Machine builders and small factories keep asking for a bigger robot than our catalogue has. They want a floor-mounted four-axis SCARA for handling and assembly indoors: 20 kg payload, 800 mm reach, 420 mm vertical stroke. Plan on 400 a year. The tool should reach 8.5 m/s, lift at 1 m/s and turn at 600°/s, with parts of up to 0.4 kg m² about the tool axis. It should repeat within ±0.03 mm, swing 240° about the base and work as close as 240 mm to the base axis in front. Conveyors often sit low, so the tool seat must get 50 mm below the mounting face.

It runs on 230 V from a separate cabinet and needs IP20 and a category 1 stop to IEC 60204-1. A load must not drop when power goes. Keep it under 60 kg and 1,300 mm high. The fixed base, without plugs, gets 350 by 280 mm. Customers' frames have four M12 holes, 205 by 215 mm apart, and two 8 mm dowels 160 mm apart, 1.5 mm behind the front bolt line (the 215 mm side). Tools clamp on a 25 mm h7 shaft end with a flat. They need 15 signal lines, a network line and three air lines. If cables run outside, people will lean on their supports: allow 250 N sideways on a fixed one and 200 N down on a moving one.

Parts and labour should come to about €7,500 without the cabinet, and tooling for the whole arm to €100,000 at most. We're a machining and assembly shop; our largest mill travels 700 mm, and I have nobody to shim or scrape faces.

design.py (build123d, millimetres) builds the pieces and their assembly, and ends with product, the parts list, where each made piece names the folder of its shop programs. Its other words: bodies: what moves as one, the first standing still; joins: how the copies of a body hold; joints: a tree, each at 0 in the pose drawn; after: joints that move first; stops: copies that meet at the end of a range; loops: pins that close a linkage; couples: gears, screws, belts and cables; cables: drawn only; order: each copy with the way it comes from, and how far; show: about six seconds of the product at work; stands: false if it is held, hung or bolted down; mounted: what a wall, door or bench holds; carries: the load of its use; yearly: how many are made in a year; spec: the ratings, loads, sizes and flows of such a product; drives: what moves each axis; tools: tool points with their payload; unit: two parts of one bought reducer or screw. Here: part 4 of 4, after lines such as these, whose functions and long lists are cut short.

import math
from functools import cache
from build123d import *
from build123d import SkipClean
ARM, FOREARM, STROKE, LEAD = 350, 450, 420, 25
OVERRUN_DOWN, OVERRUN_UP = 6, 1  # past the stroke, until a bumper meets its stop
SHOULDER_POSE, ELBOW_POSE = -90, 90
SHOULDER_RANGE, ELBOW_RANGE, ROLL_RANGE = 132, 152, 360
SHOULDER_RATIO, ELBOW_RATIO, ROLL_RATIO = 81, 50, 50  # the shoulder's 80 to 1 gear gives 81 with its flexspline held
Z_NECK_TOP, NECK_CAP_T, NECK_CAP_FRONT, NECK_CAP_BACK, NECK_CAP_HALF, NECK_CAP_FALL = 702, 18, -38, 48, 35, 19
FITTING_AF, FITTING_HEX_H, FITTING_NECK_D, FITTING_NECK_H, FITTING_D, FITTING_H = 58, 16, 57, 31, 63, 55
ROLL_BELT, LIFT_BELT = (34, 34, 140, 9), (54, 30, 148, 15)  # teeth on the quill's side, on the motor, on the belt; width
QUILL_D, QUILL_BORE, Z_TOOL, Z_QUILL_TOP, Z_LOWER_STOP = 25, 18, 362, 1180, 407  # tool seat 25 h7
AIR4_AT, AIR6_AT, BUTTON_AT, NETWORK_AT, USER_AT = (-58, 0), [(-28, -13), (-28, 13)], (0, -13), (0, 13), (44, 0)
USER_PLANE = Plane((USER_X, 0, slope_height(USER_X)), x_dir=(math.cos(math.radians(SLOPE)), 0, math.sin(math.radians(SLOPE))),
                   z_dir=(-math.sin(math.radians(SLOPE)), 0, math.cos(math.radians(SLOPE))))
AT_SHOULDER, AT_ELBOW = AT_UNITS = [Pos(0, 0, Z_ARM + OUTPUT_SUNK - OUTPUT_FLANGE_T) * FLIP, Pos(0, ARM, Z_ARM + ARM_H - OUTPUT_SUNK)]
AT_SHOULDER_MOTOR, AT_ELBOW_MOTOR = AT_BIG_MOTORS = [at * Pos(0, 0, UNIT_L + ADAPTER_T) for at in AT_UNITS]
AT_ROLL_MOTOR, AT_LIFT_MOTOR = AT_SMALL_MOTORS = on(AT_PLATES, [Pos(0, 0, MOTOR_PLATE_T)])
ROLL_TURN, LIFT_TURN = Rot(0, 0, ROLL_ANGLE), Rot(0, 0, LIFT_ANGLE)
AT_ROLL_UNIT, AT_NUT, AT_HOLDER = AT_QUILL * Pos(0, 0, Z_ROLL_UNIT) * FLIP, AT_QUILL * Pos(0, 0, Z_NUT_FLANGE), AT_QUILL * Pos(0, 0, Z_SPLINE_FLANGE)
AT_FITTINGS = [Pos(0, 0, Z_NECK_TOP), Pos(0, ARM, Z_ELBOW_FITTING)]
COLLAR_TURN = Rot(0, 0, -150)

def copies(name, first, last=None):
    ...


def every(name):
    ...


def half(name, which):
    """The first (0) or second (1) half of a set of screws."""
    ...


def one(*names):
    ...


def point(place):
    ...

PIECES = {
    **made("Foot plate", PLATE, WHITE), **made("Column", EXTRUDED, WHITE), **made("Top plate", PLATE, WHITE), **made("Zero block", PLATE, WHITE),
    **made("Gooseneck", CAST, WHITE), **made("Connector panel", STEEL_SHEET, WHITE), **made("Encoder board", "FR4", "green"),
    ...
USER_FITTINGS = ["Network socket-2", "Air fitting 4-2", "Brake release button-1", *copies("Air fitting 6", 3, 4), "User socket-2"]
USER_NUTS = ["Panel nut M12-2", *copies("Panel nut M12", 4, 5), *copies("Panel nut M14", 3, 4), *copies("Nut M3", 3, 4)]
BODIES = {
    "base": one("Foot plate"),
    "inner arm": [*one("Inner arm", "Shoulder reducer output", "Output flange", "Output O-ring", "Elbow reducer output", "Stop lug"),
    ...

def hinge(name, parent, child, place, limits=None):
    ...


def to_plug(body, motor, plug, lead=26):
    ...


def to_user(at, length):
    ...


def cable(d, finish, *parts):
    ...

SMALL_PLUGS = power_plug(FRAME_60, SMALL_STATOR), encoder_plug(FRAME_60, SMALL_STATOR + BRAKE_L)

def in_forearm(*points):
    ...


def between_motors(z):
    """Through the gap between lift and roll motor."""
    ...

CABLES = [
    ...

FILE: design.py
    cable(3, "black rubber", to_user(BUTTON_AT, 20)[::-1], between_motors(721)[::-1], in_forearm((-140, 14, 706)), to_plug("forearm", AT_LIFT_MOTOR, SMALL_PLUGS[0], 14)),
]


# ---------------------------------------------------------------- order of assembly
TOP, UNDER, BACK, INSIDE, NEAR, FAR = [0, 0, 1], [0, 0, -1], [1, 0, 0], [-1, 0, 0], [0, -1, 0], [0, 1, 0]
FACE, REVERSE = [list(USER_PLANE.z_dir * s) for s in (1, -1)]
COLLAR_SIDE = list((COLLAR_TURN * Pos(0, -1, 0)).position)


def put(what, side=None, travel=40):
    return {"put": [what] if isinstance(what, str) else what, **({"from": side, "travel": travel} if side else {})}


def group(name, *steps):
    return {"group": name, "steps": list(steps)}


def big_motor(axis, k, shaft):
    """Motor, adapter and wave generator, with both O-rings; shaft is the way that the shaft points."""
    back = [-v for v in shaft]
    return group(f"{axis} motor", put(one(f"{axis} motor stator", f"{axis} motor rotor", f"{axis} encoder")), put(f"Motor O-ring-{k + 1}", shaft, 45), put(f"Motor adapter-{k + 1}", shaft, 45), put(half("Large motor screw", k), back, 150),
                 put(f"{axis} wave generator-1", shaft), put(f"Wave generator screw with thread lock-{k + 1}", shaft), put(f"Adapter O-ring-{k + 1}", shaft))


def small_drive(axis, k, turn):
    return group(f"{axis} drive", put(one(f"{axis} motor stator", f"{axis} motor rotor", f"{axis} brake", f"{axis} encoder")), put(f"Motor plate-{k + 1}", UNDER), put(half("Small motor screw", k), TOP, 140),
                 put(f"{axis} motor pulley-1", UNDER), put(f"Pulley set screw-{k + 1}", list((turn * Pos(1, 0, 0)).position), 70))


def looped(axis):
    """The endless belt is slipped over the quill's pulley on the bench, and goes in with it; the motor's pulley is hooked into it with its plate slid forward."""
    return {"put": [f"{axis} belt-1"], "in_place": "opened"}  # it is only spread, not parted


def clamp(k, side):
    return put([f"Harness clamp-{k}", f"Harness grommet-{k}"], side, 20)


# The harness, already drawn through hose, fittings and cover, is laid in its split clamps and plugged in before the cover and the connector panel close; cables have no step here
ORDER = [
    put("Column-1"), clamp(1, INSIDE), put(half("Harness clamp screw", 0), BACK), put(copies("Nut M4", 4, 5), INSIDE),
    put(copies("Column dowel", 1, 2), UNDER), put("Foot plate-1", UNDER), put(every("Foot screw"), UNDER), put(copies("Column dowel", 3, 4), TOP),
    big_motor("Shoulder", 0, TOP), group("gear cover", put("Gear cover-1"), put("Gear cover O-ring-1", TOP)),

    group("shoulder drive", put("Top plate-1"), put(copies("Crush ring", 1, 2), TOP), put("Pedestal earth screw-1", UNDER), put(one("Shoulder reducer housing", "Shoulder reducer output"), UNDER),
          put("@gear cover", UNDER), put(every("Shoulder flange screw"), UNDER, 60), put("@Shoulder motor", UNDER, 70), put(half("Adapter screw", 0), UNDER, 160)),
    put("@shoulder drive", TOP, 210), put(every("Top plate screw"), TOP), put("Zero block-1", NEAR), put(every("Zero block screw"), NEAR),
    group("output flange", put("Output flange-1"), put("Output O-ring-1", UNDER)), put("@output flange", TOP),
    group("arm", put("Inner arm-1"), put("Stop lug-1", UNDER), put(every("Stop lug screw"), UNDER), put(every("Elbow stop screw"), TOP), put(copies("Stop sleeve", 1, 2), TOP)),
    put("@arm", TOP), put(every("Shoulder output screw"), TOP, 140),
    small_drive("Roll", 0, ROLL_TURN), small_drive("Lift", 1, LIFT_TURN), group("roll pulley", put("Roll pulley-1"), looped("Roll")), big_motor("Elbow", 1, UNDER),
    group("deck", put("Motor deck-1"), put(copies("Tension block", 1, 2), TOP), put(every("Tension block screw"), TOP), put(every("Tension screw"), INSIDE, 120)),
    # the screw nut never leaves its shaft
    group("quill", put(one("Quill", "Screw nut bearing ring", "Ball screw nut")), put("Nut plate-1", UNDER, 250), put("Stop tube-1", TOP, 590), put(every("Nut flange screw"), TOP, 600),
          put("Nut pulley-1", UNDER, 240), put(every("Nut pulley screw"), UNDER, 240), looped("Lift")),
    group("forearm", put("Forearm body-1"), put(one("Elbow reducer housing", "Elbow reducer output"), TOP, 120), put(every("Elbow flange screw"), TOP, 110),
          put(one("Roll reducer housing", "Roll reducer output", "Roll reducer input"), UNDER, 70), put(every("Roll reducer screw"), UNDER),
          put("Spline nut holder-1", UNDER), put(every("Holder screw"), UNDER), put("@roll pulley", TOP, 60), put(every("Roll pulley screw"), TOP, 60),
          put("@quill", TOP, 260), put("Spline nut-1", UNDER, 130), put(every("Spline nut screw"), UNDER, 140), put(every("Nut plate screw"), TOP, 60),
          put("@deck", TOP), put(every("Deck screw"), TOP), put("@Roll drive", TOP, 70), put("@Lift drive", TOP, 70), put(every("Motor plate screw"), TOP, 150),
          put("@Elbow motor", TOP, 90), put(half("Adapter screw", 1), TOP, 150), put("Roll cover-1", UNDER, 170),
          put(copies("Compression limiter", 5, 8), UNDER, 70), put(copies("Roll cover screw", 1, 4), UNDER, 70)),
    put("@forearm", TOP, 30), put(every("Elbow output screw"), UNDER, 130),
    put("Hatch-1", TOP), put(half("Hatch screw with thread lock", 0), TOP), put("Hatch-2", UNDER), put(half("Hatch screw with thread lock", 1), UNDER),
    put("End cover-1", NEAR), put(half("End cover screw with thread lock", 0), NEAR), put("End cover-2", FAR), put(half("End cover screw with thread lock", 1), FAR),
    group("hose bracket", put("Hose bracket-1"), put("Hose boss-1", TOP), put(every("Hose boss screw with thread lock"), UNDER), put("Forearm earth screw-1", BACK), put("Nut M4-3", INSIDE),
          clamp(2, UNDER), put(every("Boss and clamp screw with thread lock"), UNDER), clamp(3, BACK), put(half("Harness clamp screw", 1), BACK), put(copies("Nut M4", 6, 7), INSIDE)),
    put("@hose bracket", TOP, 140), put(every("Bracket screw with thread lock"), TOP, 240),
    group("user panel", put("User panel-1"), put(USER_FITTINGS, FACE), put(copies("Jack post", 3, 4), FACE), put(USER_NUTS, REVERSE)),
    group("cover", put("Forearm cover-1"), put(copies("Cover insert", 1, 4), REVERSE, 20)),
    put("@cover", TOP, 600), put("@user panel", FACE), put(copies("User panel screw", 1, 4), FACE), put(copies("Compression limiter", 1, 4), TOP, 210),
    put(every("Cover screw"), TOP, 210), put("Stop cap-1", TOP, 480), put(every("Stop cap screw"), TOP),
    put("Lower bumper-1", UNDER, 55), put("Lower collar-1", UNDER, 50), put("Upper bumper-1", TOP), put("Upper collar-1", TOP), put(every("Collar screw"), COLLAR_SIDE),
    group("gooseneck", put("Gooseneck-1"), put("Hose bush-1", TOP)), put("@gooseneck", BACK), put(every("Gooseneck screw"), BACK, 70),
    put(["Hose fitting-1", "Hose swivel-1"], TOP), put(["Hose fitting-2", "Hose swivel-2"], TOP), put("Hose-1", TOP),
    group("connector panel", put("Connector panel-1"), put(copies("Standoff", 1, 4), BACK), put(copies("Clinch nut", 1, 2), INSIDE),
          put("User socket-1", BACK), put(copies("Jack post", 1, 2), BACK), put(copies("Nut M3", 1, 2), INSIDE),
          put([*one("Power socket", "Encoder socket", "Network socket", "Air fitting 4"), *copies("Air fitting 6", 1, 2)], BACK),
          put([*one("Panel nut M40", "Panel nut M25"), "Panel nut M12-1", "Panel nut M12-3", *copies("Panel nut M14", 1, 2)], INSIDE),
          put("Earth and clip screw-1", BACK), put("Nut M4-1", INSIDE), put("Encoder board-1", INSIDE), put(every("Board screw"), INSIDE)),
    put("@connector panel", BACK), put(every("Connector panel screw"), BACK),
    group("battery", put("Battery lid-1"), put("Battery clip-1", INSIDE), put("Encoder battery-1", NEAR, 80), put("Earth and clip screw-2", BACK), put("Nut M4-2", INSIDE)),
    put("@battery", BACK), put(every("Battery lid screw"), BACK),
]

SHOULDER_LIMITS, ELBOW_LIMITS = ([-limit - pose, limit - pose] for limit, pose in ((SHOULDER_RANGE, SHOULDER_POSE), (ELBOW_RANGE, ELBOW_POSE)))
LIFT_LIMITS = [-STROKE - OVERRUN_DOWN, OVERRUN_UP]

product = {
    "name": "Four-axis SCARA robot arm, 800 mm reach, 20 kg payload",
    "yearly": 400,
    "pieces": PIECES,
    "bodies": BODIES,
    "joins": [*[[c, "Column-1", "press"] for c in copies("Column dowel", 1, 4)],  # m6 in H7, drawn at the nominal size
              *[[c, "Connector panel-1", "press"] for c in copies("Standoff", 1, 4) + copies("Clinch nut", 1, 2)],  # self-clinching
              *[[c, "Forearm cover-1", "press"] for c in copies("Cover insert", 1, 4)],  # melted in, with a knurl and a flange behind the wall
              *[[c, "Hose-1", "press"] for c in copies("Hose swivel", 1, 2)],  # a locking ring in the swivel bites into the corrugation
              *[[c, "Top plate-1", "press"] for c in copies("Crush ring", 1, 2)], ["Hose bush-1", "Gooseneck-1", "press"],
              *[[c, "Quill-1", "press"] for c in one("Lower bumper", "Upper bumper")], *[[f"Stop sleeve-{k}", f"Elbow stop screw-{k}", "press"] for k in (1, 2)],
              ["Lower collar-1", "Quill-1", "clamp"], ["Upper collar-1", "Quill-1", "clamp"], ["Battery clip-1", "Encoder battery-1", "clamp"]],
    "joints": [
        hinge("shoulder", "base", "inner arm", AT_SHOULDER, SHOULDER_LIMITS),
        {**hinge("elbow", "inner arm", "forearm", AT_ELBOW, ELBOW_LIMITS), "after": {"shoulder": -SHOULDER_POSE}},  # it folds fully with the arm in front of the base
        hinge("roll", "forearm", "spline nut", AT_ROLL_UNIT, [-ROLL_RANGE, ROLL_RANGE]),
        {"name": "lift", "type": "slide", "on": "spline nut", "moves": "quill", "at": point(AT_ROLL_UNIT), "axis": [0, 0, 1], "range": LIFT_LIMITS},  # from bumper to bumper; the controller uses 420
        hinge("hose", "base", "hose", AT_FITTINGS[0] * Pos(0, 0, FITTING_NECK_H)),
        hinge("shoulder rotor", "base", "shoulder rotor", AT_SHOULDER_MOTOR),
        hinge("elbow rotor", "forearm", "elbow rotor", AT_ELBOW_MOTOR),
        hinge("roll input", "forearm", "roll input", AT_ROLL_UNIT),
        hinge("roll rotor", "forearm", "roll rotor", AT_ROLL_MOTOR),
        hinge("screw nut", "forearm", "screw nut", AT_NUT),
        hinge("lift rotor", "forearm", "lift rotor", AT_LIFT_MOTOR),
    ],
    "stops": [{"joint": "lift", "at": at, "between": one(*pair)} for at, pair in zip(LIFT_LIMITS, (("Upper bumper", "Stop cap"), ("Lower bumper", "Spline nut")))],
    "loops": [{"between": ["hose", "forearm"], "at": point(AT_FITTINGS[1] * Pos(0, 0, FITTING_NECK_H)), "axis": [0, 0, 1]}],
    "couples": [
        {"follows": "shoulder rotor", "drive": "shoulder", "ratio": SHOULDER_RATIO, "between": one("Shoulder wave generator", "Shoulder reducer output"), "unit": True},
        {"follows": "elbow rotor", "drive": "elbow", "ratio": ELBOW_RATIO, "between": one("Elbow wave generator", "Elbow reducer output"), "unit": True},
        {"follows": "roll input", "drive": "roll", "ratio": -ROLL_RATIO, "between": one("Roll reducer input", "Roll reducer output"), "unit": True},
        {"follows": "roll rotor", "drive": "roll input", "between": one("Roll motor pulley", "Roll pulley"), "belt": "Roll belt-1"},
        {"follows": "screw nut", "drive": "lift", "ratio": -360 / LEAD, "between": one("Ball screw nut", "Quill"), "unit": True},
        {"follows": "lift rotor", "drive": "screw nut", "ratio": LIFT_BELT[0] / LIFT_BELT[1], "between": one("Lift motor pulley", "Nut pulley"), "belt": "Lift belt-1"},
    ],
    "drives": [
        {"joint": "shoulder", "by": one("Shoulder motor stator", "Shoulder motor rotor"), "rated": 118, "peak": 304, "speed": 360, "brake": False},
        {"joint": "elbow", "by": one("Elbow motor stator", "Elbow motor rotor"), "rated": 76, "peak": 216, "speed": 590, "brake": False},
        {"joint": "lift", "by": one("Lift motor stator", "Lift motor rotor"), "rated": 490, "peak": 1200, "speed": 1120, "brake": True, "with": "roll"},
        {"joint": "roll", "by": one("Roll motor stator", "Roll motor rotor"), "rated": 39, "peak": 98, "speed": 684, "brake": True},
    ],
    "tools": [{"on": "Quill-1", "at": [-FOREARM, ARM, Z_TOOL], "payload_kg": 20}],
    "cables": CABLES,
    "order": ORDER,
    "show": [
        {"move": {"shoulder": 45, "elbow": -20}, "seconds": 0.8}, {"move": {"lift": -330}, "seconds": 0.7}, {"move": {"lift": -20}, "seconds": 0.6},
        {"move": {"shoulder": 150, "elbow": -150, "roll": 180}, "seconds": 1.4}, {"move": {"lift": -330}, "seconds": 0.7}, {"move": {"lift": 0}, "seconds": 0.6},
        {"move": {"shoulder": 0, "elbow": 0, "roll": 0}, "seconds": 1.4},
    ],
    "stands": False,
    "mounted": ["Foot plate-1"],
    "carries": [{"on": ["Quill-1"], "newtons": 20 * 9.81}],
    "spec": {"grams": 53000, "ip": 20, "volts": 230,
             "loads": [{"on": "Hose boss-1", "newtons": 200, "way": UNDER}, {"on": "Gooseneck-1", "newtons": 250, "way": FAR, "at": [0, 0, Z_NECK_TOP]}]},  # a hand that leans on them
}
